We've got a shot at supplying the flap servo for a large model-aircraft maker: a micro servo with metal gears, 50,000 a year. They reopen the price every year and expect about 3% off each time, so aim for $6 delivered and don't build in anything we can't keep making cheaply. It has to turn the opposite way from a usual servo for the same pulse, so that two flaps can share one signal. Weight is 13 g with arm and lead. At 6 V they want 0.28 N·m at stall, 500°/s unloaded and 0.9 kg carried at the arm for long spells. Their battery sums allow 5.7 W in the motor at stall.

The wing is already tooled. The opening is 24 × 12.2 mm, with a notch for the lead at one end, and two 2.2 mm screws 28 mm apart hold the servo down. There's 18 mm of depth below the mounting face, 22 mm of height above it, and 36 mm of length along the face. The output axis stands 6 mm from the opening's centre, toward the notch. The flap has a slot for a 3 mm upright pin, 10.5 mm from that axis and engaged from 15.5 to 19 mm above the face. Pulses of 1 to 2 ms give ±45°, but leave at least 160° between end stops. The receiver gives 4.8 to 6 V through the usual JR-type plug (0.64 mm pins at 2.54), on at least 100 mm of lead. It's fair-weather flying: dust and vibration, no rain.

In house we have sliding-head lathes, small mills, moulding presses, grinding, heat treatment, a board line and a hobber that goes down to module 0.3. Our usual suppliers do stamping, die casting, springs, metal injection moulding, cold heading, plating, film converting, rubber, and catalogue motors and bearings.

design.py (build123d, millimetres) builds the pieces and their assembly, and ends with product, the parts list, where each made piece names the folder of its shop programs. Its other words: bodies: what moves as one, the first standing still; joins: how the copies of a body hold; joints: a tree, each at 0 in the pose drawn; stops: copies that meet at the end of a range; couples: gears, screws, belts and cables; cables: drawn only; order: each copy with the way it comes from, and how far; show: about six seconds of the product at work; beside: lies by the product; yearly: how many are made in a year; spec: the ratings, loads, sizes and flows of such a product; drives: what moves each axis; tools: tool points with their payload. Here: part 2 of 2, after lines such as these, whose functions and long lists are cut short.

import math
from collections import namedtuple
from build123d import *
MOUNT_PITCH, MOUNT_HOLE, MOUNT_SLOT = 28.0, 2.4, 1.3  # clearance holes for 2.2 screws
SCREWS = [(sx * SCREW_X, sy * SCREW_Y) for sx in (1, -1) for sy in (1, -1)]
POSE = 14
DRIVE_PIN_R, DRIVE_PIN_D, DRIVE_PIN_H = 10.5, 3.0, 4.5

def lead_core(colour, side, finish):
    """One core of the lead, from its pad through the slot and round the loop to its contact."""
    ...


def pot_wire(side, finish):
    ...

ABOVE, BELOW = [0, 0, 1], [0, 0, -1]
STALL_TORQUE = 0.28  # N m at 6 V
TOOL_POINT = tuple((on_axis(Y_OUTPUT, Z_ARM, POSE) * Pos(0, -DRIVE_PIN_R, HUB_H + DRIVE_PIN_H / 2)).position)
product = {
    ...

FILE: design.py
    "tools": [{"on": "Arm-1", "at": TOOL_POINT, "payload_kg": 0.9}],  # the lasting load; at stall the pin pushes with 27 N
    # Supply rail: 4.8 to 6 V from the receiver, 1 A at stall, by the red and brown cores (28 AWG, 1.4 A) to J1; a ramped reversal draws 1.3 A, and none can pass 1.8 A.
    # Logic rail: 3.3 V, 5 mA, from the regulator U2.
    # Signal: 1 to 2 ms pulses at 50 Hz, by the orange core to J1 and the controller U1; R5 holds an open line low.
    # Motor: bridge Q1 to Q4 (2.3 A, interlocked by Q5 and Q6, with a stall time-out in U1), through the motor's own two tabs, which are soldered into the board at M1.
    # Potentiometer: across the logic rail, with its wiper at U1, by three wires to RV1.
    # There is no brake, fan, fuse or stop button: without pulses the bridge lets both motor tabs float.
    "cables": [
        lead_core("brown", -1, "#4a2320 plastic"),
        lead_core("red", 0, "#d8201a plastic"),
        lead_core("orange", 1, "#f7941d plastic"),
        pot_wire(-1, "red plastic"),
        pot_wire(0, "yellow plastic"),
        pot_wire(1, "black plastic"),
    ],
    # It is built upside down in the top case, so that each gear drops on an axle that already stands.
    "order": [
        {"put": ["Top case-1"]},
        {"put": ["Bush-1", "Gear pin-1"], "from": BELOW, "travel": 12},
        {"group": "output", "steps": [{"put": ["Output gear-1"]}, {"put": ["Drive shaft-1"], "from": BELOW, "travel": 5}, {"put": ["Stop pin-1"], "from": ABOVE, "travel": 11}]},
        {"put": ["@output"], "from": BELOW, "travel": 16},
        {"put": ["Third gear-1"], "from": BELOW, "travel": 18},
        {"put": ["Second gear-1"], "from": BELOW, "travel": 20},
        {"put": ["First gear-1"], "from": BELOW, "travel": 22},
        {"group": "deck", "steps": [{"put": ["Middle case-1"]}, {"put": ["Lower bush-1"], "from": BELOW, "travel": 14}]},
        {"put": ["@deck"], "from": BELOW, "travel": 26},
        # The wiper comes set to the flat, which stands in view with the output held on a stop.
        {"put": ["Potentiometer-1", "Potentiometer wiper-1"], "from": BELOW, "travel": 36},
        # The board is soldered on first, so the motor can go into its pocket one way round only.
        {"group": "motor", "steps": [{"put": ["Motor-1", "Motor rotor-1"]}, {"put": ["Motor pinion-1"], "from": ABOVE, "travel": 4},
                                     {"put": ["Insulator-1"], "from": BELOW, "travel": 3}, {"put": ["Board-1"], "from": BELOW, "travel": 6}]},
        {"put": ["@motor"], "from": BELOW, "travel": 44},
        {"put": ["Bottom cover-1"], "from": BELOW, "travel": 56},
        {"put": [f"Case screw-{k + 1}" for k in range(len(SCREWS))], "from": BELOW, "travel": 76},
        {"put": ["Label-1"], "from": ABOVE, "travel": 12},
        {"put": ["Arm-1"], "from": ABOVE, "travel": 14},
        {"put": ["Plug housing-1", "Plug contact-1", "Plug contact-2", "Plug contact-3"], "from": ABOVE, "travel": 10},
        {"put": ["Mounting screw-1", "Mounting screw-2", "Arm screw-1"], "from": ABOVE, "travel": 10},
    ],
    "show": [
        {"move": {"output": 45 - POSE}, "seconds": 0.8},
        {"move": {"output": -45 - POSE}, "seconds": 1.0},
        {"move": {"output": 85 - POSE}, "seconds": 1.4},
        {"move": {"output": -85 - POSE}, "seconds": 1.8},
        {"move": {"output": 0}, "seconds": 1.0},
    ],
    "beside": ["Mounting screw-1", "Mounting screw-2", "Arm screw-1"],
    "spec": {"grams": 13, "volts": 6, "watts": 5.7, "mates": [["Top case-1", f"holes {MOUNT_PITCH:g}"]],
             "loads": [{"joint": "output", "newton_metres": STALL_TORQUE},
                       {"on": "Arm-1", "newtons": round(1000 * STALL_TORQUE / DRIVE_PIN_R), "way": tuple(Vector(1, 0).rotate(Axis.Z, POSE)), "at": TOOL_POINT}]},
}
